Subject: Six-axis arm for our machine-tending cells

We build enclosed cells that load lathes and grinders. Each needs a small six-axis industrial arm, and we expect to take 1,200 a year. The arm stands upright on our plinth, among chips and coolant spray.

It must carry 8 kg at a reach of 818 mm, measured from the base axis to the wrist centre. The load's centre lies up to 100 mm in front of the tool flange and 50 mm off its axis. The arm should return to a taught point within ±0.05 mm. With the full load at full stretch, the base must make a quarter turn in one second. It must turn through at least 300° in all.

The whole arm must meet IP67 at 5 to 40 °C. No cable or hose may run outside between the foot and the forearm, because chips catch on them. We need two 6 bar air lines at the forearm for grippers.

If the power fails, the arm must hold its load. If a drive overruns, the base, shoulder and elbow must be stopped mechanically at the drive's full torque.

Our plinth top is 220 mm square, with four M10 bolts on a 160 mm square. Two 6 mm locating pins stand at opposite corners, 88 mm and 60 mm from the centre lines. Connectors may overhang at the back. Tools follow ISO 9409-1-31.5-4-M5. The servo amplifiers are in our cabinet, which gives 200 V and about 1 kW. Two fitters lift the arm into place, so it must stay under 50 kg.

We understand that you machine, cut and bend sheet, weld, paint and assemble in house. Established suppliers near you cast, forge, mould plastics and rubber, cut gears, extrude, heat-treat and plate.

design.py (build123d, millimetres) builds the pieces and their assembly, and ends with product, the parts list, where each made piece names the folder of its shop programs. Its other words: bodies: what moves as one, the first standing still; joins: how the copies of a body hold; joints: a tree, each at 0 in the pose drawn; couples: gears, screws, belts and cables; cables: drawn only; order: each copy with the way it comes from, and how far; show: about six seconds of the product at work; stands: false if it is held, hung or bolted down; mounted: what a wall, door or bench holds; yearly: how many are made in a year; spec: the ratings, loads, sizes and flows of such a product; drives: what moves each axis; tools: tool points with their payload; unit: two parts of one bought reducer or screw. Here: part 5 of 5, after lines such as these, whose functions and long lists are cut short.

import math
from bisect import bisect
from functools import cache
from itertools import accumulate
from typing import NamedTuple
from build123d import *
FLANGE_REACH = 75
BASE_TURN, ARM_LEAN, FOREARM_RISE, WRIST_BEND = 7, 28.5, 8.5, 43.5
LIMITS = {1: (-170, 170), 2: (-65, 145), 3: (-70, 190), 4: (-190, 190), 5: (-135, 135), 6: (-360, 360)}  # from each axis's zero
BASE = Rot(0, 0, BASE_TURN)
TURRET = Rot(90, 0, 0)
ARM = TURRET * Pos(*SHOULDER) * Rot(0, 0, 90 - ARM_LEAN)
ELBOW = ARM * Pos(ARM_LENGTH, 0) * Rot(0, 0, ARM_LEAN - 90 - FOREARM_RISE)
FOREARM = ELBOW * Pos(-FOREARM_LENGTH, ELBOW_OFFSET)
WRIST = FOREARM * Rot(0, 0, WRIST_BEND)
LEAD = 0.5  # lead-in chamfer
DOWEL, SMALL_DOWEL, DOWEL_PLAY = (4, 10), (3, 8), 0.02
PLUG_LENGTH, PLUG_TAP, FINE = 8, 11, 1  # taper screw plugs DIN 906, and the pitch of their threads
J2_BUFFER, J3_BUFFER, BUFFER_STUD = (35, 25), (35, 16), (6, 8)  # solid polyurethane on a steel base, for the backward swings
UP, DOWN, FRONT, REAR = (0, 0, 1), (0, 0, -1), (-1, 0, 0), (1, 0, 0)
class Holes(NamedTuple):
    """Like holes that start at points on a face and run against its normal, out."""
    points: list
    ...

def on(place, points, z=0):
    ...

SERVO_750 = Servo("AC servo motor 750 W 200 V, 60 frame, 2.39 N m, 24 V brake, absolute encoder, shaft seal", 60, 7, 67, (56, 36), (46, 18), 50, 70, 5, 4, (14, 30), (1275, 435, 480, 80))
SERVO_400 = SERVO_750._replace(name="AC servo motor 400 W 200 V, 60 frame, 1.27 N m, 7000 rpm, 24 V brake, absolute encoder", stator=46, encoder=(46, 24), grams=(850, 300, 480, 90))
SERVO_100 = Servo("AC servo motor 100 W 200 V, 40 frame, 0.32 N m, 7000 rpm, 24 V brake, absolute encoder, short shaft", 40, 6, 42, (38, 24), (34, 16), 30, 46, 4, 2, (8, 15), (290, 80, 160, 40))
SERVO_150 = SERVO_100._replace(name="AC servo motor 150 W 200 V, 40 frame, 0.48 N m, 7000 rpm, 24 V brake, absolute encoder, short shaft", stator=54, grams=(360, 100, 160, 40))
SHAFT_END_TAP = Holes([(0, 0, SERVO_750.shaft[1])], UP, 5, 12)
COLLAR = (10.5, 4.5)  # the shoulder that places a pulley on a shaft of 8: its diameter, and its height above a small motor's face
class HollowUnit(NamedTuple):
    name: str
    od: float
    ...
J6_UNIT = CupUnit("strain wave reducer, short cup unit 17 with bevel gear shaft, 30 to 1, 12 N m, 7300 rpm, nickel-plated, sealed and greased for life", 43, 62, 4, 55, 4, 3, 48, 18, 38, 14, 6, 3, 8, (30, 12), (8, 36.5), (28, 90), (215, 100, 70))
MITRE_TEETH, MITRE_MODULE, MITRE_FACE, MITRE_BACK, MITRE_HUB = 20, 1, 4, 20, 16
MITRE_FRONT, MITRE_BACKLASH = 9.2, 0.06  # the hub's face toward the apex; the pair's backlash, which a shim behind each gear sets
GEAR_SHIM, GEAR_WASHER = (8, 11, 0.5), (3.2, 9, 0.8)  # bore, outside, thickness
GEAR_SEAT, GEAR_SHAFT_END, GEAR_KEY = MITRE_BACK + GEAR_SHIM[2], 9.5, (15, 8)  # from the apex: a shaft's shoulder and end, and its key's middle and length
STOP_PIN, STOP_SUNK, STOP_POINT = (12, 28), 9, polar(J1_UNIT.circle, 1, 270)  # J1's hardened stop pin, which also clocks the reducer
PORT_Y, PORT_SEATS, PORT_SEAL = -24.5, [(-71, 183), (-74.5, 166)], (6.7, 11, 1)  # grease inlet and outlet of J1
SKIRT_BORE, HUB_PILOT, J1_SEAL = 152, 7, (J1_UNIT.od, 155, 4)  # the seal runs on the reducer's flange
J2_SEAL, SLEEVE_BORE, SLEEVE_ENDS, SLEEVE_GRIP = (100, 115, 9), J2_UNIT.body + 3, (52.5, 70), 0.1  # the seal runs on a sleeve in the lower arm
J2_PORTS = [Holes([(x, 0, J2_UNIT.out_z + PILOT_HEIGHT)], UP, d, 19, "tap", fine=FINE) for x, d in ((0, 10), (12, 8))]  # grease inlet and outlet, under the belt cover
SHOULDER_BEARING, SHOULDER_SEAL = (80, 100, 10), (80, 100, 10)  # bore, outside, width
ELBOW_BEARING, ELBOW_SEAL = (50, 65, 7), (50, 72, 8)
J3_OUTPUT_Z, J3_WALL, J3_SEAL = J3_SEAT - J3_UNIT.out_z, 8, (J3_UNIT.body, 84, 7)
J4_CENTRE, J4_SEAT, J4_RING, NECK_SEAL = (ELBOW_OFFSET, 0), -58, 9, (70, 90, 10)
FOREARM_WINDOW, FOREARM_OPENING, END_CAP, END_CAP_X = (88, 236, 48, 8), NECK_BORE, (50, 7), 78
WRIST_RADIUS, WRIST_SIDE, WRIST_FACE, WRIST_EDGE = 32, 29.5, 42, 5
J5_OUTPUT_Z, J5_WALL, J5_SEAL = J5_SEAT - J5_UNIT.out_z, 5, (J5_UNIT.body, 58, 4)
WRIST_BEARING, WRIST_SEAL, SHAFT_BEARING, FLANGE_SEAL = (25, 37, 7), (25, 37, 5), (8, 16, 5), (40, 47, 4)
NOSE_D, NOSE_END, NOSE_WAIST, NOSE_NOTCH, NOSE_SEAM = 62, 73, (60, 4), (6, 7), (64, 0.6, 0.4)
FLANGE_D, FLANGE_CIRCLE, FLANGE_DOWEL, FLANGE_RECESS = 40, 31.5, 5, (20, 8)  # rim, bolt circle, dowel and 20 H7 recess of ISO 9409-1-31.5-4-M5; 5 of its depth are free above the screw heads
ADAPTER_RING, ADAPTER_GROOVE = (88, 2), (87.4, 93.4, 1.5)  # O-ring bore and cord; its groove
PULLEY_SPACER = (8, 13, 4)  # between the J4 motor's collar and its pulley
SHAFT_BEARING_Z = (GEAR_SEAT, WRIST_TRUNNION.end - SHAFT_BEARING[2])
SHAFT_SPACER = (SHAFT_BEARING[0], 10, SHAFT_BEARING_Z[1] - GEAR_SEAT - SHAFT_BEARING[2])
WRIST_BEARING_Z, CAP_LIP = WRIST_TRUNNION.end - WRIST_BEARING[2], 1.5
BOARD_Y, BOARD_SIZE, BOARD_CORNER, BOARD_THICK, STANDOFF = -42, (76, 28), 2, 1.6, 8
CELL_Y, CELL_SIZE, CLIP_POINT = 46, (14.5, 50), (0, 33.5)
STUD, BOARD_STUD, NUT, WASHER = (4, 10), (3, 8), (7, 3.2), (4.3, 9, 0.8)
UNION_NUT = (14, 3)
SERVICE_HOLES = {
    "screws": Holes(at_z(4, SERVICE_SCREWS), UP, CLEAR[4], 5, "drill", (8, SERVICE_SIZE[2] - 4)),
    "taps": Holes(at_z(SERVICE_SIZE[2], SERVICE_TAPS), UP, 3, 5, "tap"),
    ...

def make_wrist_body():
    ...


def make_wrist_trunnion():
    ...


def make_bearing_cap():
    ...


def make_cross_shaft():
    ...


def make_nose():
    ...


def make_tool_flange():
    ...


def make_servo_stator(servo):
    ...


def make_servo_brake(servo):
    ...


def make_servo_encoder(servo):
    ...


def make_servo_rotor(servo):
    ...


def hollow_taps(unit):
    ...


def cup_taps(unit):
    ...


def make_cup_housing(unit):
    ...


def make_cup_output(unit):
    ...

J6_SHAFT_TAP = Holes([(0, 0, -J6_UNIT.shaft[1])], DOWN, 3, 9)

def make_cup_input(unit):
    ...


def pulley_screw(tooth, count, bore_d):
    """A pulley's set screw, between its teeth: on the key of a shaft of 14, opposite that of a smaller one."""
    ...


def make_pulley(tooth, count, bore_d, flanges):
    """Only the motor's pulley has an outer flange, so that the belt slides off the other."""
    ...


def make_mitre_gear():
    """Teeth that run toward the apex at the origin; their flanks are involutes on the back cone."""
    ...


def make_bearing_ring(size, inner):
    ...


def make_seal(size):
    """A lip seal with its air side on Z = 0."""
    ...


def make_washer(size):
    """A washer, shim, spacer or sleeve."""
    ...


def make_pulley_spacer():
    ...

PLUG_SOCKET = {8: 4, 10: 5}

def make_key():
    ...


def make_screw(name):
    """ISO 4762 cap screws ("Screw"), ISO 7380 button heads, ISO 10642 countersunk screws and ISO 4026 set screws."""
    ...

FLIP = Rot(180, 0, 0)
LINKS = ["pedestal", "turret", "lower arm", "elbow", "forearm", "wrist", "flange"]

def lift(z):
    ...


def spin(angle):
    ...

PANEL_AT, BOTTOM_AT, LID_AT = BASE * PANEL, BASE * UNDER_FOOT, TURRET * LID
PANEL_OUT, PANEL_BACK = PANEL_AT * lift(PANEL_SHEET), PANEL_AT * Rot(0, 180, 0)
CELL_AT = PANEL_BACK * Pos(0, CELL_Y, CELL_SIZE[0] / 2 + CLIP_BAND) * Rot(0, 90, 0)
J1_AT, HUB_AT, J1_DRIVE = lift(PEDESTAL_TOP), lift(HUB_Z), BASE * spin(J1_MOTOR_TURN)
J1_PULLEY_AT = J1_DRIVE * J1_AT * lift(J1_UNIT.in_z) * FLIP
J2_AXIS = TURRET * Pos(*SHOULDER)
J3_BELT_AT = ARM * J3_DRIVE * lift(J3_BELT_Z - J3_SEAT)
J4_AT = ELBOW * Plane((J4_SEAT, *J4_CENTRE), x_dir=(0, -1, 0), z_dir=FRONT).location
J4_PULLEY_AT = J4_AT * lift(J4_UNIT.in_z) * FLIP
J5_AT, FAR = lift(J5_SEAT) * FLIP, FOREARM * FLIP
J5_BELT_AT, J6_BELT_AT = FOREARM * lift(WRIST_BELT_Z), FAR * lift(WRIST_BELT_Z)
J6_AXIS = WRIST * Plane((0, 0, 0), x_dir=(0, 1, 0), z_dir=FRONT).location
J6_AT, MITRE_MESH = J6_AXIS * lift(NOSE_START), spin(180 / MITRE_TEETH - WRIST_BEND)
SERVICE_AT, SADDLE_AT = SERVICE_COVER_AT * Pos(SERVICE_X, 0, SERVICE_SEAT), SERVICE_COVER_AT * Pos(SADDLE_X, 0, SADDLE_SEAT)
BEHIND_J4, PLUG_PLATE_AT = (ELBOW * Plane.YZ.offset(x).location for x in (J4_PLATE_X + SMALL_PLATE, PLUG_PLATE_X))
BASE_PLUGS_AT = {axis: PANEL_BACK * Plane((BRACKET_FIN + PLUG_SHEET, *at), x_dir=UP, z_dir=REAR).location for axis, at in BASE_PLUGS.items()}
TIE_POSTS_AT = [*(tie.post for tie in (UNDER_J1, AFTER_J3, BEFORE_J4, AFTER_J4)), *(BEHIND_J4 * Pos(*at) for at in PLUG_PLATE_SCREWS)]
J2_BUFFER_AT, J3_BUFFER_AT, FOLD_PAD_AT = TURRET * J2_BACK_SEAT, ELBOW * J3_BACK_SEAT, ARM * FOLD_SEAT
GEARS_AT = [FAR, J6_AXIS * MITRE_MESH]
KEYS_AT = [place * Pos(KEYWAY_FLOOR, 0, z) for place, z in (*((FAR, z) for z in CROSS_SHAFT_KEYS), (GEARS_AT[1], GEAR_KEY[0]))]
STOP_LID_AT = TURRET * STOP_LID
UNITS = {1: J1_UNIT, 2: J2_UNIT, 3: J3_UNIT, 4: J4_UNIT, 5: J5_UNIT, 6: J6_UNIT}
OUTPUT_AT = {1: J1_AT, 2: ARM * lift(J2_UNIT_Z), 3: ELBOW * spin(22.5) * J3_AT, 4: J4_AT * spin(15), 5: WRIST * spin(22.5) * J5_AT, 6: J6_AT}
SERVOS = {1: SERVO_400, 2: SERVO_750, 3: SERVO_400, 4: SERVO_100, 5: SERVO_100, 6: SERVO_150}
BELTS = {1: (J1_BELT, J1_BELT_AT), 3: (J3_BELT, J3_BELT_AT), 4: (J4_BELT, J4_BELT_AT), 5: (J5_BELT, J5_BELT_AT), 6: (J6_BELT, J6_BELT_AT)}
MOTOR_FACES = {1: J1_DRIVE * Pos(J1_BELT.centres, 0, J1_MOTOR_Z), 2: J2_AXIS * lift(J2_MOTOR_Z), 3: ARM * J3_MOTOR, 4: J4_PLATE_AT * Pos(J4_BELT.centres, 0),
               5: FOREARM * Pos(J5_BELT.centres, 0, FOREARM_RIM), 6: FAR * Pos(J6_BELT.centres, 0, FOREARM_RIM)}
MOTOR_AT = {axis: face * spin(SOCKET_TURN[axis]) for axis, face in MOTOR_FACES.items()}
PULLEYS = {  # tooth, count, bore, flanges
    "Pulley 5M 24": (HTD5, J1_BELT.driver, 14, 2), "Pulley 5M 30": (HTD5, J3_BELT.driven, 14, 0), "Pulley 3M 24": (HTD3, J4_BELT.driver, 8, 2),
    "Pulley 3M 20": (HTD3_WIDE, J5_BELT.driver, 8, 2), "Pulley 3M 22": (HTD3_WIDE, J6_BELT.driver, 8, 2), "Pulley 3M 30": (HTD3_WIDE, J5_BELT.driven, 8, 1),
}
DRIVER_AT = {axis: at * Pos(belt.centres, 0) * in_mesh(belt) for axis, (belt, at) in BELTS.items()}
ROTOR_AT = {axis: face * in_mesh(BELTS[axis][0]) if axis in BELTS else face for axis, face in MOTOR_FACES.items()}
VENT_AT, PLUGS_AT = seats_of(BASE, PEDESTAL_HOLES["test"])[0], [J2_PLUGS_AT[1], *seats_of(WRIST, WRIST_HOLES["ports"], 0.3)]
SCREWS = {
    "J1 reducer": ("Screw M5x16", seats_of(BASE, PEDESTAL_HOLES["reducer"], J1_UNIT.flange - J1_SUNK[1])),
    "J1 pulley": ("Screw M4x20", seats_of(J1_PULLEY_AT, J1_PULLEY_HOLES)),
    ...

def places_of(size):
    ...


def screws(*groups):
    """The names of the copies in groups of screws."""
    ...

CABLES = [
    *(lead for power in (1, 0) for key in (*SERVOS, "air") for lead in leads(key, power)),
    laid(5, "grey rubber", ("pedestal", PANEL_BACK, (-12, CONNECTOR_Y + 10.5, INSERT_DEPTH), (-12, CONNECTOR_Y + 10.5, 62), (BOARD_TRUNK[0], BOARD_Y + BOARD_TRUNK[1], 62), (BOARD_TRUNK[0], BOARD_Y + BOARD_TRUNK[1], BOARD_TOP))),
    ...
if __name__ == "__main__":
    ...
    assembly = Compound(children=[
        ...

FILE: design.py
        FAR * make_bearing_cap(),  # Bearing cap-1
        FAR * lift(WRIST_BEARING_Z) * make_bearing_ring(WRIST_BEARING, True),  # Wrist bearing inner-1
        FAR * lift(WRIST_BEARING_Z) * make_bearing_ring(WRIST_BEARING, False),  # Wrist bearing outer-1
        FAR * lift(WRIST_BEARING_Z - WRIST_SEAL[2]) * make_seal(WRIST_SEAL),  # Wrist seal-1
        WRIST * make_wrist_body(),  # Wrist body-1
        WRIST * lift(WRIST_SIDE - 1) * FLIP * make_seal(J5_SEAL),  # J5 seal-1
        WRIST * FLIP * make_wrist_trunnion(),  # Wrist trunnion-1
        *[FAR * lift(z) * make_bearing_ring(SHAFT_BEARING, True) for z in SHAFT_BEARING_Z],  # Shaft bearing inner
        *[FAR * lift(z) * make_bearing_ring(SHAFT_BEARING, False) for z in SHAFT_BEARING_Z],  # Shaft bearing outer
        FAR * make_cross_shaft(),  # Cross shaft-1
        FAR * lift(GEAR_SEAT + SHAFT_BEARING[2]) * make_washer(SHAFT_SPACER),  # Bearing spacer-1
        *[place * make_key() for place in KEYS_AT],  # Key
        *[place * make_mitre_gear() for place in GEARS_AT],  # Mitre gear
        *[place * lift(MITRE_BACK) * make_washer(GEAR_SHIM) for place in GEARS_AT],  # Gear shim
        *[place * lift(MITRE_FRONT - GEAR_WASHER[2]) * make_washer(GEAR_WASHER) for place in GEARS_AT],  # Gear washer
        J6_AT * spin(45) * make_cup_housing(J6_UNIT),  # J6 reducer housing-1
        OUTPUT_AT[6] * make_cup_output(J6_UNIT),  # J6 flexspline-1
        J6_AT * MITRE_MESH * make_cup_input(J6_UNIT),  # J6 wave generator-1
        J6_AXIS * make_nose(),  # Nose-1
        J6_AXIS * lift(NOSE_END - LEAD) * FLIP * make_seal(FLANGE_SEAL),  # Flange seal-1
        J6_AXIS * make_tool_flange(),  # Tool flange-1
        MOTOR_AT[2] * make_servo_stator(SERVO_750),  # Large motor stator-1
        MOTOR_AT[2] * make_servo_brake(SERVO_750),  # Large motor brake-1
        MOTOR_AT[2] * make_servo_encoder(SERVO_750),  # Large motor encoder-1
        ROTOR_AT[2] * make_servo_rotor(SERVO_750),  # Large motor rotor-1
        *[MOTOR_AT[axis] * make_servo_stator(SERVO_400) for axis in (1, 3)],  # Medium motor stator
        *[MOTOR_AT[axis] * make_servo_brake(SERVO_400) for axis in (1, 3)],  # Medium motor brake
        *[MOTOR_AT[axis] * make_servo_encoder(SERVO_400) for axis in (1, 3)],  # Medium motor encoder
        *[ROTOR_AT[axis] * make_servo_rotor(SERVO_400) for axis in (1, 3)],  # Medium motor rotor
        *[MOTOR_AT[axis] * make_servo_stator(SERVO_100) for axis in (4, 5)],  # Small motor stator
        *[MOTOR_AT[axis] * make_servo_brake(SERVO_100) for axis in (4, 5)],  # Small motor brake
        *[MOTOR_AT[axis] * make_servo_encoder(SERVO_100) for axis in (4, 5)],  # Small motor encoder
        *[ROTOR_AT[axis] * make_servo_rotor(SERVO_100) for axis in (4, 5)],  # Small motor rotor
        MOTOR_AT[6] * make_servo_stator(SERVO_150),  # Long motor stator-1
        MOTOR_AT[6] * make_servo_brake(SERVO_150),  # Long motor brake-1
        MOTOR_AT[6] * make_servo_encoder(SERVO_150),  # Long motor encoder-1
        ROTOR_AT[6] * make_servo_rotor(SERVO_150),  # Long motor rotor-1
        *[DRIVER_AT[axis] * make_pulley(*PULLEYS["Pulley 5M 24"]) for axis in (1, 3)],  # Pulley 5M 24
        J3_BELT_AT * make_pulley(*PULLEYS["Pulley 5M 30"]),  # Pulley 5M 30-1
        DRIVER_AT[4] * make_pulley(*PULLEYS["Pulley 3M 24"]),  # Pulley 3M 24-1
        ROTOR_AT[4] * lift(COLLAR[1]) * make_pulley_spacer(),  # Pulley spacer-1
        DRIVER_AT[6] * make_pulley(*PULLEYS["Pulley 3M 22"]),  # Pulley 3M 22-1
        DRIVER_AT[5] * make_pulley(*PULLEYS["Pulley 3M 20"]),  # Pulley 3M 20-1
        *[place * make_pulley(*PULLEYS["Pulley 3M 30"]) for place in (J5_BELT_AT, J6_BELT_AT)],  # Pulley 3M 30
        *[place * make_screw("Screw M3x8") for place in places_of("Screw M3x8")],  # Screw M3x8
        *[place * make_screw("Screw M3x10") for place in places_of("Screw M3x10")],  # Screw M3x10
        *[place * make_screw("Screw M3x12") for place in places_of("Screw M3x12")],  # Screw M3x12
        *[place * make_screw("Screw M3x16") for place in places_of("Screw M3x16")],  # Screw M3x16
        *[place * make_screw("Screw M3x30") for place in places_of("Screw M3x30")],  # Screw M3x30
        *[place * make_screw("Screw M4x5") for place in places_of("Screw M4x5")],  # Screw M4x5
        *[place * make_screw("Screw M4x10") for place in places_of("Screw M4x10")],  # Screw M4x10
        *[place * make_screw("Screw M4x12") for place in places_of("Screw M4x12")],  # Screw M4x12
        *[place * make_screw("Screw M4x16") for place in places_of("Screw M4x16")],  # Screw M4x16
        *[place * make_screw("Screw M4x20") for place in places_of("Screw M4x20")],  # Screw M4x20
        *[place * make_screw("Screw M4x50") for place in places_of("Screw M4x50")],  # Screw M4x50
        *[place * make_screw("Screw M4x55") for place in places_of("Screw M4x55")],  # Screw M4x55
        *[place * make_screw("Screw M5x6") for place in places_of("Screw M5x6")],  # Screw M5x6
        *[place * make_screw("Screw M5x10") for place in places_of("Screw M5x10")],  # Screw M5x10
        *[place * make_screw("Screw M5x12") for place in places_of("Screw M5x12")],  # Screw M5x12
        *[place * make_screw("Screw M5x16") for place in places_of("Screw M5x16")],  # Screw M5x16
        *[place * make_screw("Screw M5x25") for place in places_of("Screw M5x25")],  # Screw M5x25
        *[place * make_screw("Screw M5x35") for place in places_of("Screw M5x35")],  # Screw M5x35
        *[place * make_screw("Screw M5x50") for place in places_of("Screw M5x50")],  # Screw M5x50
        *[place * make_screw("Screw M6x8") for place in places_of("Screw M6x8")],  # Screw M6x8
        *[place * make_screw("Screw M6x16") for place in places_of("Screw M6x16")],  # Screw M6x16
        *[place * make_screw("Screw M6x30") for place in places_of("Screw M6x30")],  # Screw M6x30
        *[place * make_screw("Screw M8x20") for place in places_of("Screw M8x20")],  # Screw M8x20
        *[place * make_screw("Button screw M3x4") for place in places_of("Button screw M3x4")],  # Button screw M3x4
        *[place * make_screw("Button screw M3x5") for place in places_of("Button screw M3x5")],  # Button screw M3x5
        *[place * make_screw("Button screw M3x8") for place in places_of("Button screw M3x8")],  # Button screw M3x8
        *[place * make_screw("Button screw M3x10") for place in places_of("Button screw M3x10")],  # Button screw M3x10
        *[place * make_screw("Button screw M4x6") for place in places_of("Button screw M4x6")],  # Button screw M4x6
        *[place * make_screw("Button screw M4x10") for place in places_of("Button screw M4x10")],  # Button screw M4x10
        *[place * make_screw("Button screw M4x12") for place in places_of("Button screw M4x12")],  # Button screw M4x12
        *[place * make_screw("Button screw M5x10") for place in places_of("Button screw M5x10")],  # Button screw M5x10
        *[place * make_screw("Countersunk screw M4x10") for place in places_of("Countersunk screw M4x10")],  # Countersunk screw M4x10
        *[place * make_screw("Countersunk screw M4x12") for place in places_of("Countersunk screw M4x12")],  # Countersunk screw M4x12
        *[place * make_screw("Set screw M3x3") for place in places_of("Set screw M3x3")],  # Set screw M3x3

        *[place * make_screw("Set screw M4x6") for place in places_of("Set screw M4x6")],  # Set screw M4x6
    ])

WHITE, BLUE, BRIGHT = "white paint", "#1f4fa3 paint", "aluminium"
CAST, BAR, STEEL, SHEET, STAINLESS, NITRILE = "aluminium A356", "aluminium 6061-T6", "steel C45", "mild steel S235", "stainless steel 304", "rubber NBR"
LIGHT_SHEET, ACETAL = "aluminium 5052-H32", "acetal (POM)"
MADE = {
    **dict.fromkeys(["Pedestal", "Turret", "Lower arm", "Support arm", "Elbow housing", "Elbow cover", "Forearm", "Wrist body"], (CAST, WHITE)),
    **dict.fromkeys(["Belt cover", "Cable cover", "Service cover", "Forearm cover"], (CAST, BLUE)),
    **dict.fromkeys(["Turret hub", "Motor adapter", "Bearing cap", "Base pulley", "Roll pulley", "Seal sleeve", "Tie post", "Long tie post", "Roll tube"], (BAR, BRIGHT)),
    **dict.fromkeys(["Neck", "Hose saddle"], (BAR, WHITE)),
    **dict.fromkeys(["Cross shaft", "Motor post"], (STEEL, "blackened steel")),
    **dict.fromkeys(["Base motor plate", "Arm motor plate", "Roll motor plate", "Wrist motor plate", "Stop finger"], (SHEET, "zinc steel")),
    **dict.fromkeys(["Plug bracket", "Plug plate"], (LIGHT_SHEET, BRIGHT)),
    **dict.fromkeys(["Bottom cover", "Turret cover", "Stop cover", "Connector panel", "Turret plate"], (LIGHT_SHEET, WHITE)),
    **dict.fromkeys(["Shoulder trunnion", "Elbow trunnion", "Wrist trunnion", "Nose", "Tool flange"], ("stainless steel 303", "stainless steel")),
    **dict.fromkeys(["Base tube", "Tube mouth"], (ACETAL, "white plastic")),
    **dict.fromkeys(["Bottom gasket", "Panel gasket", "Turret gasket", "Arm gasket", "Elbow gasket", "Forearm gasket", "Service gasket", "Stop gasket", "Clamp insert"], (NITRILE, "black rubber")),
    "Service block": (BAR, BLUE),
    **dict.fromkeys(["Front pad", "Fold pad"], (NITRILE, "white plastic")),
    "Cable clamp": (STAINLESS, "stainless steel"),
    "Encoder board": ("FR4", "green plastic"),
}
FRAMES = {SERVO_750: "Large motor", SERVO_400: "Medium motor", SERVO_100: "Small motor", SERVO_150: "Long motor"}
MOTOR_PARTS = {"stator": "black paint", "rotor": "steel", "brake": "black paint", "encoder": "black plastic"}
RATIOS = {1: 50, 2: 80, 3: 80, 4: 50, 5: 50, 6: 30}  # at full speed the wave generators turn at 3125, 4200, 5467, 4583, 4583 and 5000 rpm
BEARINGS = {"Shoulder": ("61816 C3", SHOULDER_BEARING), "Elbow": ("61810 C3", ELBOW_BEARING), "Wrist": ("61805", WRIST_BEARING), "Shaft": ("628/8 C3", SHAFT_BEARING)}
SEALS = {"J1": J1_SEAL, "J2": J2_SEAL, "J3": J3_SEAL, "J5": J5_SEAL, "Shoulder": SHOULDER_SEAL, "Elbow": ELBOW_SEAL, "Neck": NECK_SEAL, "Wrist": WRIST_SEAL, "Flange": FLANGE_SEAL}
DRIVERS = {1: "Pulley 5M 24-1", 3: "Pulley 5M 24-2", 4: "Pulley 3M 24-1", 5: "Pulley 3M 20-1", 6: "Pulley 3M 22-1"}
DRIVEN = {1: "Base pulley-1", 3: "Pulley 5M 30-1", 4: "Roll pulley-1", 5: "Pulley 3M 30-1", 6: "Pulley 3M 30-2"}
SPACERS = {4: ["Pulley spacer-1"]}
SCREW_STANDARDS = {"Screw": "ISO4762", "Button screw": "ISO7380", "Countersunk screw": "ISO10642", "Set screw": "ISO4026"}


def threads(*patterns, male=False):
    return [{"male": male, "d": h.d, "pitch": h.pitch, "from": list(at), "to": list(Vector(at) - Vector(h.out) * h.depth)} for h in patterns for at in h.points]


def bought(name, material, finish, **more):
    return {"bought": name, "material": material, "finish": finish, **more}


def reducer_parts(axis):
    return [f"J{axis} reducer housing", f"J{axis} reducer output" if isinstance(UNITS[axis], HollowUnit) else f"J{axis} flexspline", f"J{axis} wave generator"]


def reducer_pieces(axis):
    unit = UNITS[axis]
    if isinstance(unit, HollowUnit):
        taps = [[], *(threads(holes) for holes in hollow_taps(unit))]
    else:
        taps = [[], threads(cup_taps(unit), *([] if unit.cover else J2_PORTS)), threads(J6_SHAFT_TAP) if unit is J6_UNIT else []]
    return {name: bought(unit.name, "steel", "steel", grams=grams, threads=tapped) for name, grams, tapped in zip(reducer_parts(axis), unit.grams, taps)}


def reducer(axis):
    return [f"{name}-1" for name in reducer_parts(axis)]


def motor(axis, *parts):
    number = sum(servo is SERVOS[axis] for other, servo in SERVOS.items() if other <= axis)
    return [f"{FRAMES[SERVOS[axis]]} {part}-{number}" for part in parts or MOTOR_PARTS]


def case(axis):
    return motor(axis, "stator", "brake", "encoder")


def copies(name, count):
    return [f"{name}-{k + 1}" for k in range(count)]


def rings(name, number=1):
    return [f"{name} bearing {ring}-{number}" for ring in ("inner", "outer")]


def mates(sockets):
    return [name.replace("socket", "plug") for name in sockets]


PIECES = {
    **{name: {"folder": name.lower().replace(" ", "_"), "material": material, "finish": finish} for name, (material, finish) in MADE.items()},
    **{f"{frame} {part}": bought(servo.name, "steel", finish, grams=grams, threads=threads(SHAFT_END_TAP) if part == "rotor" and servo.frame == 60 else [])
       for servo, frame in FRAMES.items() for (part, finish), grams in zip(MOTOR_PARTS.items(), servo.grams)},
    **{name: piece for axis in UNITS for name, piece in reducer_pieces(axis).items()},
    **{f"J{axis} belt": bought(f"timing belt {b.tooth.name}, {b.tooth.width} wide, endless, {b.teeth * b.tooth.pitch} long, {b.teeth} teeth", "rubber", "black rubber") for axis, (b, _) in BELTS.items()},
    **{name: bought(f"{('plain', 'single-flanged', 'flanged')[flanges]} timing pulley {tooth.name}, {count} teeth, {tooth.width} wide, bore {d} with keyway", "aluminium", BRIGHT, threads=threads(pulley_screw(tooth, count, d)))
       for name, (tooth, count, d, flanges) in PULLEYS.items()},
    **{f"{name} bearing {ring}": bought(f"sealed ball bearing {code}, {d} x {outside} x {width}", "bearing steel 100Cr6", "steel") for name, (code, (d, outside, width)) in BEARINGS.items() for ring in ("inner", "outer")},
    **{f"{name} seal": bought(f"rotary shaft seal {d} x {outside} x {width}, type A, nbr", NITRILE, "black rubber") for name, (d, outside, width) in SEALS.items()},
    **{size: {"bought": f"{SCREW_STANDARDS[size.rsplit(' ', 1)[0]]} {size.split()[-1]}", "finish": "zinc steel"} for size, _ in SCREWS.values()},
    "Mitre gear": bought(f"hardened and ground Zerol mitre gear, module {MITRE_MODULE}, {MITRE_TEETH} teeth, bore 8 with keyway", "steel", "steel"),
    "Gear shim": bought("shim ring {} x {} x {}, picked in steps of 0.02 to set the mesh".format(*GEAR_SHIM), "steel", "steel"),
    "Gear washer": bought("large washer ISO7093 M3, {1} x {2}".format(*GEAR_WASHER), "steel", "zinc steel"),
    "Bearing spacer": bought("ground spacer sleeve {} x {} x {:g}, picked in steps of 0.02 to match the land between the outer rings".format(*SHAFT_SPACER), "steel", "steel"),
    "Pulley spacer": bought("spacer ring {} x {} x {} with keyway".format(*PULLEY_SPACER), "steel", "steel"),
    "Key": bought(f"parallel key DIN6885 A 2 x 2 x {GEAR_KEY[1]}", STEEL, "steel"),
    "O-ring": {"bought": f"ORING {ADAPTER_RING[0]}x{ADAPTER_RING[1]}"},
    **{name: {"bought": f"ISO2338 {d}x{length}"} for name, (d, length) in (("Dowel", DOWEL), ("Small dowel", SMALL_DOWEL))},
    "Stop pin": bought("hardened dowel pin {} m6 x {}, steel, ISO 8734".format(*STOP_PIN), "bearing steel 100Cr6", "steel"),
    **{f"Plug M{d}": bought(f"taper screw plug DIN906 M{d}x{FINE}, hexagon socket {key}", "steel", "zinc steel", threads=threads(Holes([(0, 0, 0)], UP, d, PLUG_LENGTH, fine=FINE), male=True)) for d, key in PLUG_SOCKET.items()},
    "Port seal": bought("bonded seal M6, {} x {} x {}".format(*PORT_SEAL), "steel", "zinc steel"),
    "Vent plug": bought(f"screw-in membrane vent M8x{FINE} with seal, IP67", "PA6", "black plastic", threads=threads(Holes([(0, 0, 0)], UP, 8, PLUG_LENGTH, fine=FINE), male=True)),
    "End cap": bought(f"rubber-covered sealing end cap {END_CAP[0]} x {END_CAP[1]}, nbr", NITRILE, "black rubber"),
    **{f"J{axis} buffer": bought(f"polyurethane stop buffer {d} x {height}, 90 Shore A, steel base with stud M{BUFFER_STUD[0]} x {BUFFER_STUD[1]}", "TPU", "white plastic", grams=grams, threads=threads(Holes([(0, 0, 0)], UP, *BUFFER_STUD), male=True))
       for axis, (d, height), grams in ((2, J2_BUFFER, 43), (3, J3_BUFFER, 33))},
    **{f"{name} {half}": bought(f"keyed latching in-line connector, {kind}, {form}", "PA6", "white plastic", grams=4)
       for name, kind in (("Power", "6-pole, pitch 4.2, 600 V 13 A"), ("Encoder", "8-pole, pitch 3, 250 V 5 A")) for half, form in (("socket", "snap-in panel housing"), ("plug", "cable housing"))},
    "Union nut": bought("thin panel nut M10x1, hexagon {}, {} thick, brass".format(*UNION_NUT), "brass", "nickel", threads=threads(Holes([(0, 0, UNION_NUT[1])], UP, 10, UNION_NUT[1], fine=FINE))),
    "Connector": bought("heavy-duty connector, size 10 B bulkhead housing with seal and 75-pole crimp insert, 250 V 10 A, IP67", "aluminium", "light grey paint", grams=190),
    "Air union": bought("bulkhead push-in union M10 x 1 for 4 mm tube", "brass", "nickel", threads=threads(Holes([(0, 0, 0)], UP, 10, 5, fine=FINE), male=True)),
    "Air fitting": bought("compact straight push-in fitting M5 for 4 mm tube, 10 bar", "brass", "nickel", threads=threads(Holes([(0, 0, 0)], DOWN, 5, 4), male=True)),
    "Standoff": bought(f"hexagon spacer M3, {STANDOFF} long, tapped through", "brass", "brass", threads=threads(Holes([(0, 0, STANDOFF)], UP, BOARD_STUD[0], STANDOFF))),
    **{name: {"bought": f"STUD M{d}x{length}"} for name, (d, length) in (("Stud", STUD), ("Board stud", BOARD_STUD))},
    "Nut": {"bought": f"ISO4032 M{STUD[0]}"},
    "Sealing washer": {"bought": "NYLON M4"},
    "Small sealing washer": {"bought": "NYLON M3"},
    **dict.fromkeys(["Base tie", "Elbow tie", "Neck tie"], bought("cable tie 7.6 x 200, nylon, 540 N", "PA6", "white plastic", flexible=True)),
    "Backup cell": bought("primary cell ER14505, 3.6 V 2.6 Ah, with lead and plug", "steel", "purple plastic", grams=19),
    "Cell clip": bought(f"nylon P-clip {CELL_SIZE[0]}", "PA6", "white plastic"),
    "Earth lug": bought("ring terminal M4 for 1.5 mm2", "copper", "tin"),
}

BASE_SOCKETS, ELBOW_SOCKETS, ELBOW_UNIONS = copies("Power socket", 6), ["Power socket-7", "Power socket-8", *copies("Encoder socket", 2)], ["Air union-3", "Air union-4"]
BODIES = {
    "pedestal": ["Pedestal-1"],
    "turret": [reducer(1)[1], "Turret hub-1", "Base tube-1", "Turret-1", "Turret plate-1", "Motor adapter-1", "O-ring-1", *case(2), reducer(2)[0], "Shoulder trunnion-1", rings("Shoulder")[0],
               "Dowel-1", "Dowel-5", "Stop finger-1", "Stop gasket-1", "Stop cover-1", "Front pad-1", "J2 buffer-1", "J1 seal-1", "J2 seal-1", "Turret gasket-1", "Turret cover-1", "Long tie post-1", "Base tie-2", "Sealing washer-5", *copies("Small sealing washer", 4),
               *screws("hub", "J1 tube", "long post", "turret", "finger", "stop cover", "turret cover", "turret plate", "front pad", "key", "drain", "J2 motor", "J2 reducer", "J2 trunnion")],
    "lower arm": [reducer(2)[1], "Lower arm-1", "Support arm-1", "Belt cover-1", "Cable cover-1", "Arm motor plate-1", "J3 belt-1", *case(3), reducer(3)[0], rings("Shoulder")[1], rings("Elbow")[1], "Shoulder seal-1", "Elbow seal-1",
                  "Dowel-2", "Plug M10-1", "Plug M8-1", "Seal sleeve-1", "Fold pad-1", *copies("Cable clamp", 2), *copies("Clamp insert", 2), *copies("Arm gasket", 2),
                  *screws("J2 output", "J3 reducer", "J3 motor", "J3 plate", "fold pad", "bridge", "clamps", "belt cover", "cable cover")],
    "elbow": [reducer(3)[1], "Elbow housing-1", "Elbow trunnion-1", rings("Elbow")[0], "Elbow gasket-1", "Elbow cover-1", reducer(4)[0], "Roll motor plate-1", "J4 belt-1", *case(4), "Neck seal-1",
              "Dowel-3", "J3 seal-1", "J3 buffer-1", *(f"Tie post-{k}" for k in (2, 3, 5, 6)), "Elbow tie-1", "Neck tie-2", "Plug plate-1", *ELBOW_SOCKETS, *mates(ELBOW_SOCKETS), *ELBOW_UNIONS, *copies("Union nut", 2),
              *screws("J3 output", "J3 trunnion", "J4 reducer", "J4 motor", "J4 plate", "tie post 2", "tie post 3", "plug plate", "elbow cover")],
    "forearm": [reducer(4)[1], "Neck-1", "Roll tube-1", "Tube mouth-1", "Forearm-1", "End cap-1", "Service cover-1", "Forearm cover-1", "Service gasket-1", "Service block-1", "Hose saddle-1", "Tie post-4", "Neck tie-1", "J5 belt-1", "J6 belt-1", *case(5), *case(6), reducer(5)[0],
                "Bearing cap-1", rings("Wrist")[1], "Wrist seal-1", *copies("Forearm gasket", 2), *copies("Air fitting", 2), *copies("Wrist motor plate", 2), "Small dowel-1", "Dowel-4",
                *screws("J4 output", "J4 tube", "tie post 4", "neck", "J5 reducer", "bearing cap", "J5 motor", "J6 motor", "J5 plate", "J6 plate", "service cover", "forearm cover", "service block", "outlets", "saddle")],
    "wrist": [reducer(5)[1], "Wrist body-1", "Wrist trunnion-1", rings("Wrist")[0], *copies("Shaft bearing outer", 2), reducer(6)[0], "Nose-1", "Flange seal-1",
              "Small dowel-2", "J5 seal-1", "Plug M8-2", "Plug M8-3", *screws("J5 output", "J5 trunnion", "nose")],
    "flange": [reducer(6)[1], "Tool flange-1", "Small dowel-3", *screws("tool flange")],
    "J1 input": [reducer(1)[2], "Base pulley-1", *screws("J1 pulley")],
    "J3 input": [reducer(3)[2], "Pulley 5M 30-1", *screws("J3 driven")],
    "J4 input": [reducer(4)[2], "Roll pulley-1", *screws("J4 pulley")],
    "J5 input": [reducer(5)[2], "Pulley 3M 30-1", *screws("J5 driven")],
    "J6 input": [reducer(6)[2], "Mitre gear-2", "Gear shim-2", "Key-3", "Gear washer-2", *screws("J6 gear")],
    "cross shaft": ["Cross shaft-1", "Mitre gear-1", "Gear shim-1", "Gear washer-1", "Bearing spacer-1", *copies("Key", 2), "Pulley 3M 30-2", *copies("Shaft bearing inner", 2), *screws("cross gear", "J6 driven")],
    "J2 rotor": [*motor(2, "rotor"), reducer(2)[2], *screws("J2 shaft")],
    **{f"J{axis} rotor": [*motor(axis, "rotor"), *SPACERS.get(axis, []), DRIVERS[axis], *screws(f"J{axis} driver")] for axis in BELTS},
}


def toward(place, way=UP):
    return list((place * Pos(*way)).position - place.position)


def hinge(name, link, moves, place, **more):
    return {"name": name, "type": "hinge", "on": link, "moves": moves, "at": list(place.position), "axis": toward(place), **more}


AXES = {1: J1_AT, 2: J2_AXIS, 3: ELBOW * FLIP, 4: J4_AT, 5: FOREARM, 6: J6_AXIS}
# Each range is the axis's own; where J2 leans far forward, the controller also keeps the forearm off the pedestal.
POSE = {1: -BASE_TURN, 2: -ARM_LEAN, 3: FOREARM_RISE - ARM_LEAN, 4: 0, 5: WRIST_BEND, 6: 0}
RANGES = {axis: [limit - POSE[axis] for limit in limits] for axis, limits in LIMITS.items()}
RATINGS = {1: (66, 200, 375), 2: (153, 395, 315), 3: (82, 178, 410), 4: (17, 34, 550), 5: (17, 34, 550), 6: (12, 16, 1000)}  # N m rated and peak, degrees a second; a tool may put 10 N m on J6


def put(names, place, travel, way=UP):
    return {"put": [names] if isinstance(names, str) else names, "from": toward(place, way), "travel": travel}


def drive(group, travel=100):
    return put(screws(group), SCREWS[group][1][0], travel)


def aside(name, first, *steps):
    return {"group": name, "steps": [{"put": [first] if isinstance(first, str) else first}, *steps]}


def motor_group(axis, plate_name):
    """A motor with its plate and pulley, built on the bench and put in as one."""
    face = MOTOR_FACES[axis]
    return aside(f"J{axis} drive", motor(axis), put(plate_name, face, 40), drive(f"J{axis} motor", 130), *(put(name, face, 40) for name in SPACERS.get(axis, [])), put(DRIVERS[axis], face, 40), drive(f"J{axis} driver", 60))


def tie_post(number, travel):
    return put(f"Tie post-{number}", TIE_POSTS_AT[number - 1], travel), drive(f"tie post {number}", travel + 20)


def belt_on(axis):
    return {"put": [f"J{axis} belt-1"], "in_place": "wound"}  # an endless belt is slipped over both pulleys while the motor plate is loose


CLINCHED = [*copies("Board stud", 4), *copies("Stud", 4)]
# Faces that are bolted metal to metal get a film of liquid gasket, which is left out
ORDER = [
    {"put": ["Pedestal-1"]}, put(copies("Motor post", 3), BASE, 80), put(copies("Port seal", 2), BASE, 30, FRONT), drive("ports", 40), put("Vent plug-1", VENT_AT, 20),
    aside("J1 reducer", reducer(1), put("Base pulley-1", J1_PULLEY_AT, 30), drive("J1 pulley", 40), put("Dowel-1", BASE, 20)), put("@J1 reducer", BASE, 80), put("Stop pin-1", BASE, 50), drive("J1 reducer", 60),
    aside("hub", "Turret hub-1", put("Dowel-5", BASE, 20), put("Long tie post-1", BASE, 20), drive("long post", 30)), put("@hub", BASE, 30), drive("hub", 120), put("Base tube-1", BASE, 220), drive("J1 tube", 120),
    aside("turret", "Turret-1", put("J1 seal-1", BASE, 20, DOWN), put("J2 buffer-1", J2_BUFFER_AT, 15), put("Front pad-1", TURRET, 20, FRONT), drive("front pad", 30)), put("@turret", BASE, 150), drive("turret", 240), put("Turret plate-1", TURRET, 20), drive("turret plate", 30),
    put(copies("Small sealing washer", 4), TURRET, 20), drive("key", 30), put("Sealing washer-5", TURRET, 30, REAR), drive("drain", 40),
    put("Stop finger-1", STOP_LID_AT, 40), drive("finger", 50), put("Stop gasket-1", STOP_LID_AT, 10), put("Stop cover-1", STOP_LID_AT, 20), drive("stop cover", 30),
    motor_group(1, "Base motor plate-1"), put("@J1 drive", BASE, 180, DOWN), belt_on(1), drive("J1 plate", 160), *tie_post(1, 140),
    aside("J2 drive", motor(2), put("Motor adapter-1", ARM, 50), drive("J2 motor", 140), put("O-ring-1", ARM, 40), put(reducer(2), ARM, 50), drive("J2 shaft", 70), put(["Plug M10-1", "Plug M8-1", "Dowel-2"], ARM, 20)),
    put("@J2 drive", ARM, 200), drive("J2 reducer", 100), put("J2 seal-1", ARM, 40), put("Shoulder trunnion-1", ARM, 70, DOWN), drive("J2 trunnion", 70),
    aside("lower arm", "Lower arm-1", put("Seal sleeve-1", ARM, 150, DOWN), put("Fold pad-1", FOLD_PAD_AT, 30), drive("fold pad", 40), put(reducer(3), ARM, 80), drive("J3 reducer", 60), put("Dowel-3", ARM, 20, DOWN), put("Pulley 5M 30-1", ARM, 30), drive("J3 driven", 16),
          motor_group(3, "Arm motor plate-1"), put("@J3 drive", ARM, 150), belt_on(3), drive("J3 plate", 50)),
    put("@lower arm", ARM, 170), drive("J2 output", 50),
    aside("elbow", "Elbow housing-1", put("J3 seal-1", ARM, 20), put("J3 buffer-1", J3_BUFFER_AT, 20)), put("@elbow", ARM, 180, DOWN), drive("J3 output", 160), put("Elbow trunnion-1", ARM, 60, DOWN), drive("J3 trunnion", 70),
    aside("support arm", "Support arm-1", put(rings("Shoulder"), ARM, 50), put("Shoulder seal-1", ARM, 40), put(rings("Elbow"), ARM, 40), put("Elbow seal-1", ARM, 30)),
    put("@support arm", ARM, 70, DOWN), drive("bridge", 80),
    aside("J4 reducer", reducer(4), put("Roll pulley-1", J4_PULLEY_AT, 20), drive("J4 pulley", 30), put("Small dowel-1", J4_AT, 20)), put("@J4 reducer", J4_AT, 100), drive("J4 reducer", 60), put("Neck seal-1", J4_AT, 30),
    aside("neck", "Neck-1", put("Dowel-4", J4_AT, 20), put("Roll tube-1", J4_AT, 170), drive("J4 tube", 100), *tie_post(4, 20), put("Forearm-1", J4_AT, 60), drive("neck", 130)),
    put("@neck", J4_AT, 120), drive("J4 output", 420), put("End cap-1", J4_AT, 140), put("Tube mouth-1", J4_AT, 90, DOWN),  # the output's screws are driven along the forearm, through the bore of its end cap
    motor_group(4, "Roll motor plate-1"), put("@J4 drive", J4_AT, 120, DOWN), belt_on(4), drive("J4 plate", 120), *tie_post(2, 80), *tie_post(3, 80), put(["Tie post-5", "Tie post-6"], BEHIND_J4, 80),
    aside("elbow plugs", "Plug plate-1", put(ELBOW_SOCKETS, BEHIND_J4, 30), put(ELBOW_UNIONS, BEHIND_J4, 30), put(copies("Union nut", 2), BEHIND_J4, 20, DOWN)), put("@elbow plugs", BEHIND_J4, 70), drive("plug plate", 100),
    put(mates(ELBOW_SOCKETS), BEHIND_J4, 40),
    {"put": [*copies("Base tie", 2), "Elbow tie-1", *copies("Neck tie", 2)], "in_place": "tied"},  # once the harness is drawn in: from below, and through the hatch, the elbow's back and the forearm's window
    aside("wrist", "Wrist body-1", put("J5 seal-1", WRIST, 20), put(["Plug M8-2", "Plug M8-3"], PLUGS_AT[1], 20)), put("@wrist", J4_AT, 100),
    aside("J5 reducer", reducer(5), put("Small dowel-2", FAR, 20)), put("@J5 reducer", FOREARM, 60), drive("J5 reducer", 40), drive("J5 output", 90),
    aside("shaft", "Cross shaft-1", put(rings("Shaft", 2), FAR, 50, DOWN), put("Bearing spacer-1", FAR, 40, DOWN), put("Key-2", FAR, 10, REAR)),
    aside("cross shaft", "Wrist trunnion-1", put("@shaft", FAR, 50), put(rings("Shaft", 1), FAR, 20, DOWN), put("Gear shim-1", FAR, 20, DOWN), put("Key-1", FAR, 30, REAR),
          put("Mitre gear-1", FAR, 30, DOWN), put("Gear washer-1", FAR, 20, DOWN), drive("cross gear", 20)),
    put("@cross shaft", FAR, 60), drive("J5 trunnion", 60),
    aside("bearing cap", "Bearing cap-1", put(rings("Wrist"), FAR, 30, DOWN), put("Wrist seal-1", FAR, 20, DOWN)), put("@bearing cap", FAR, 50), drive("bearing cap", 40),
    aside("J6 reducer", reducer(6), put("Gear shim-2", J6_AXIS, 30, DOWN), put("Key-3", KEYS_AT[2], 30, REAR), put("Mitre gear-2", J6_AXIS, 30, DOWN), put("Gear washer-2", J6_AXIS, 20, DOWN), drive("J6 gear", 20), put("Small dowel-3", J6_AXIS, 20)), put("@J6 reducer", J6_AXIS, 70),
    put("Tool flange-1", J6_AXIS, 20), drive("tool flange", 30), put("Nose-1", J6_AXIS, 40), drive("nose", 50), put("Flange seal-1", J6_AXIS, 20),
    put("Pulley 3M 30-1", FOREARM, 20), drive("J5 driven", 60), put("Pulley 3M 30-2", FAR, 20), drive("J6 driven", 60),
    motor_group(5, "Wrist motor plate-1"), put("@J5 drive", FOREARM, 110), belt_on(5), drive("J5 plate", 30),
    motor_group(6, "Wrist motor plate-2"), put("@J6 drive", FAR, 125), belt_on(6), drive("J6 plate", 30),
    put(copies("Clamp insert", 2), ARM, 50, DOWN), put(copies("Cable clamp", 2), ARM, 50, DOWN), drive("clamps", 50),
    put("Turret gasket-1", LID_AT, 10), put("Turret cover-1", LID_AT, 10), drive("turret cover", 16),
    aside("panel", "Connector panel-1", put(CLINCHED, PANEL_AT, 30), put("Connector-1", PANEL_AT, 30), put(copies("Sealing washer", 4), PANEL_AT, 40), drive("connector", 50), put(copies("Air union", 2), PANEL_AT, 30),
          put(copies("Standoff", 4), PANEL_BACK, 30), put("Encoder board-1", PANEL_BACK, 30), drive("board", 30), aside("cell", "Cell clip-1", put("Backup cell-1", CELL_AT, 60)), put("@cell", PANEL_BACK, 30), put("Earth lug-1", PANEL_BACK, 30),
          aside("base plugs", "Plug bracket-1", put(BASE_SOCKETS, BASE_PLUGS_AT[1], 30)), put("@base plugs", PANEL_BACK, 30), put(copies("Nut", 4), PANEL_BACK, 70), put(mates(BASE_SOCKETS), BASE_PLUGS_AT[1], 30)),
    put("Earth lug-2", PANEL_AT, 50), drive("earth", 60),
    put("Panel gasket-1", PANEL_AT, 20), put("@panel", PANEL_AT, 90), drive("panel", 50),
    put("Bottom gasket-1", BASE, 20, DOWN), put("Bottom cover-1", BASE, 20, DOWN), drive("bottom", 30),
    put("Arm gasket-1", ARM, 30), put("Belt cover-1", ARM, 30), drive("belt cover", 40), put("Arm gasket-2", ARM, 30, DOWN), put("Cable cover-1", ARM, 30, DOWN), drive("cable cover", 40),
    put("Elbow gasket-1", ELBOW, 40, REAR), put("Elbow cover-1", ELBOW, 50, REAR), drive("elbow cover", 70),
    aside("service block", "Service block-1", put(copies("Air fitting", 2), SERVICE_AT, 20, DOWN), drive("outlets", 20)),
    aside("service cover", "Service cover-1", put("Service gasket-1", SERVICE_AT, 20), put("@service block", SERVICE_AT, 30), drive("service block", 30), put("Hose saddle-1", SERVICE_AT, 20), drive("saddle", 40)),
    put("Forearm gasket-1", FOREARM, 30), put("@service cover", FOREARM, 30), drive("service cover", 50), put("Forearm gasket-2", FAR, 30), put("Forearm cover-1", FAR, 30), drive("forearm cover", 40),
]

product = {
    "name": "Six-axis industrial arm, 8 kg, 818 mm",
    "yearly": 1200,
    "pieces": PIECES,
    "bodies": BODIES,
    "joins": [[a, b, "press"] for a, b in [
        *((post, "Pedestal-1") for post in copies("Motor post", 3)), *((part, "Connector panel-1") for part in CLINCHED),
        *zip(copies("Dowel", 3) + copies("Small dowel", 3), (reducer(axis)[1] for axis in UNITS)), ("Dowel-4", "Neck-1"), ("Dowel-5", "Turret hub-1"), ("Stop pin-1", "Pedestal-1"), ("Tube mouth-1", "Roll tube-1"),
        *((rings(name)[1], "Support arm-1") for name in ("Shoulder", "Elbow")), *zip(rings("Wrist"), ("Wrist trunnion-1", "Bearing cap-1")), *((rings("Shaft", k)[1], "Wrist trunnion-1") for k in (1, 2)),
        ("J1 seal-1", "Turret-1"), ("J2 seal-1", "Turret-1"), ("Seal sleeve-1", "Lower arm-1"), ("J3 seal-1", "Elbow housing-1"), ("J5 seal-1", "Wrist body-1"),
        ("Shoulder seal-1", "Support arm-1"), ("Elbow seal-1", "Support arm-1"), ("Neck seal-1", "Elbow housing-1"), ("Wrist seal-1", "Bearing cap-1"), ("Flange seal-1", "Nose-1"), ("End cap-1", "Forearm-1")]]
    + [["Backup cell-1", "Cell clip-1", "clamp"]]
    + [[socket, other, "snap"] for sockets, holder in ((BASE_SOCKETS, "Plug bracket-1"), (ELBOW_SOCKETS, "Plug plate-1")) for socket, plug in zip(sockets, mates(sockets)) for other in (holder, plug)]
    + [[tie, post, "tie"] for tie, post in zip(["Base tie-1", "Elbow tie-1", "Neck tie-2", "Neck tie-1", "Base tie-2"], [*copies("Tie post", 4), "Long tie post-1"])],
    "joints": [
        *(hinge(f"J{axis}", LINKS[axis - 1], LINKS[axis], place, range=RANGES[axis]) for axis, place in AXES.items()),
        *(hinge(f"J{axis} input", LINKS[axis - 1], f"J{axis} input", AXES[axis]) for axis in BELTS),
        *(hinge(f"J{axis} rotor", LINKS[min(axis, 5) - 1], f"J{axis} rotor", face) for axis, face in MOTOR_FACES.items()),
        hinge("cross shaft", "wrist", "cross shaft", FAR),
    ],
    "couples": [
        *({"follows": f"J{axis} input" if axis in BELTS else f"J{axis} rotor", "drive": f"J{axis}", "ratio": -ratio, "between": reducer(axis)[:0:-1], "unit": True} for axis, ratio in RATIOS.items()),
        {"follows": "cross shaft", "drive": "J6 input", "ratio": -1, "between": ["Mitre gear-1", "Mitre gear-2"]},
        *({"follows": f"J{axis} rotor", "drive": f"J{axis} input" if axis < 6 else "cross shaft", "between": [DRIVERS[axis], DRIVEN[axis]], "belt": f"J{axis} belt-1"} for axis in BELTS),
    ],
    "drives": [{"joint": f"J{axis}", "by": motor(axis, "stator", "rotor"), "rated": rated, "peak": peak, "speed": speed, "brake": True, **({"with": "J5"} if axis == 6 else {})} for axis, (rated, peak, speed) in RATINGS.items()],
    "tools": [{"on": "Tool flange-1", "at": list((J6_AXIS * lift(FLANGE_REACH)).position), "payload_kg": 8}],
    "cables": CABLES,
    "order": ORDER,
    "show": [
        {"move": {"J1": -85, "J2": 45, "J3": 15, "J5": 25}, "seconds": 1.2},
        {"move": {"J2": 75, "J3": 12, "J5": -8}, "seconds": 0.6},
        {"move": {"J2": 40, "J3": 25, "J5": 20}, "seconds": 0.6},
        {"move": {"J1": 95, "J4": 180, "J5": -110, "J6": 180}, "seconds": 1.6},
        {"move": {"J2": 75, "J3": 12, "J5": -79}, "seconds": 0.6},
        {"move": {f"J{axis}": 0 for axis in AXES}, "seconds": 1.4},
    ],
    "stands": False,
    "mounted": ["Pedestal-1"],
    "spec": {
        "grams": 33000,
        "volts": 200, "watts": 1000, "ip": 67,
        "flows": [{"of": "air", "bar": 6, "in": on(SERVICE_AT, [inlet[:2]], 1)[0], "out": on(SERVICE_AT * Pos(*outlet), [(7, 0)])[0], "bore": 2.5}
                  for inlet, outlet in zip(SERVICE_HOLES["inlets"].points, SERVICE_HOLES["outlets"].points)],
        "mates": [["Tool flange-1", f"PCD {FLANGE_CIRCLE}"], ["Pedestal-1", "holes 160"]],
    },
}
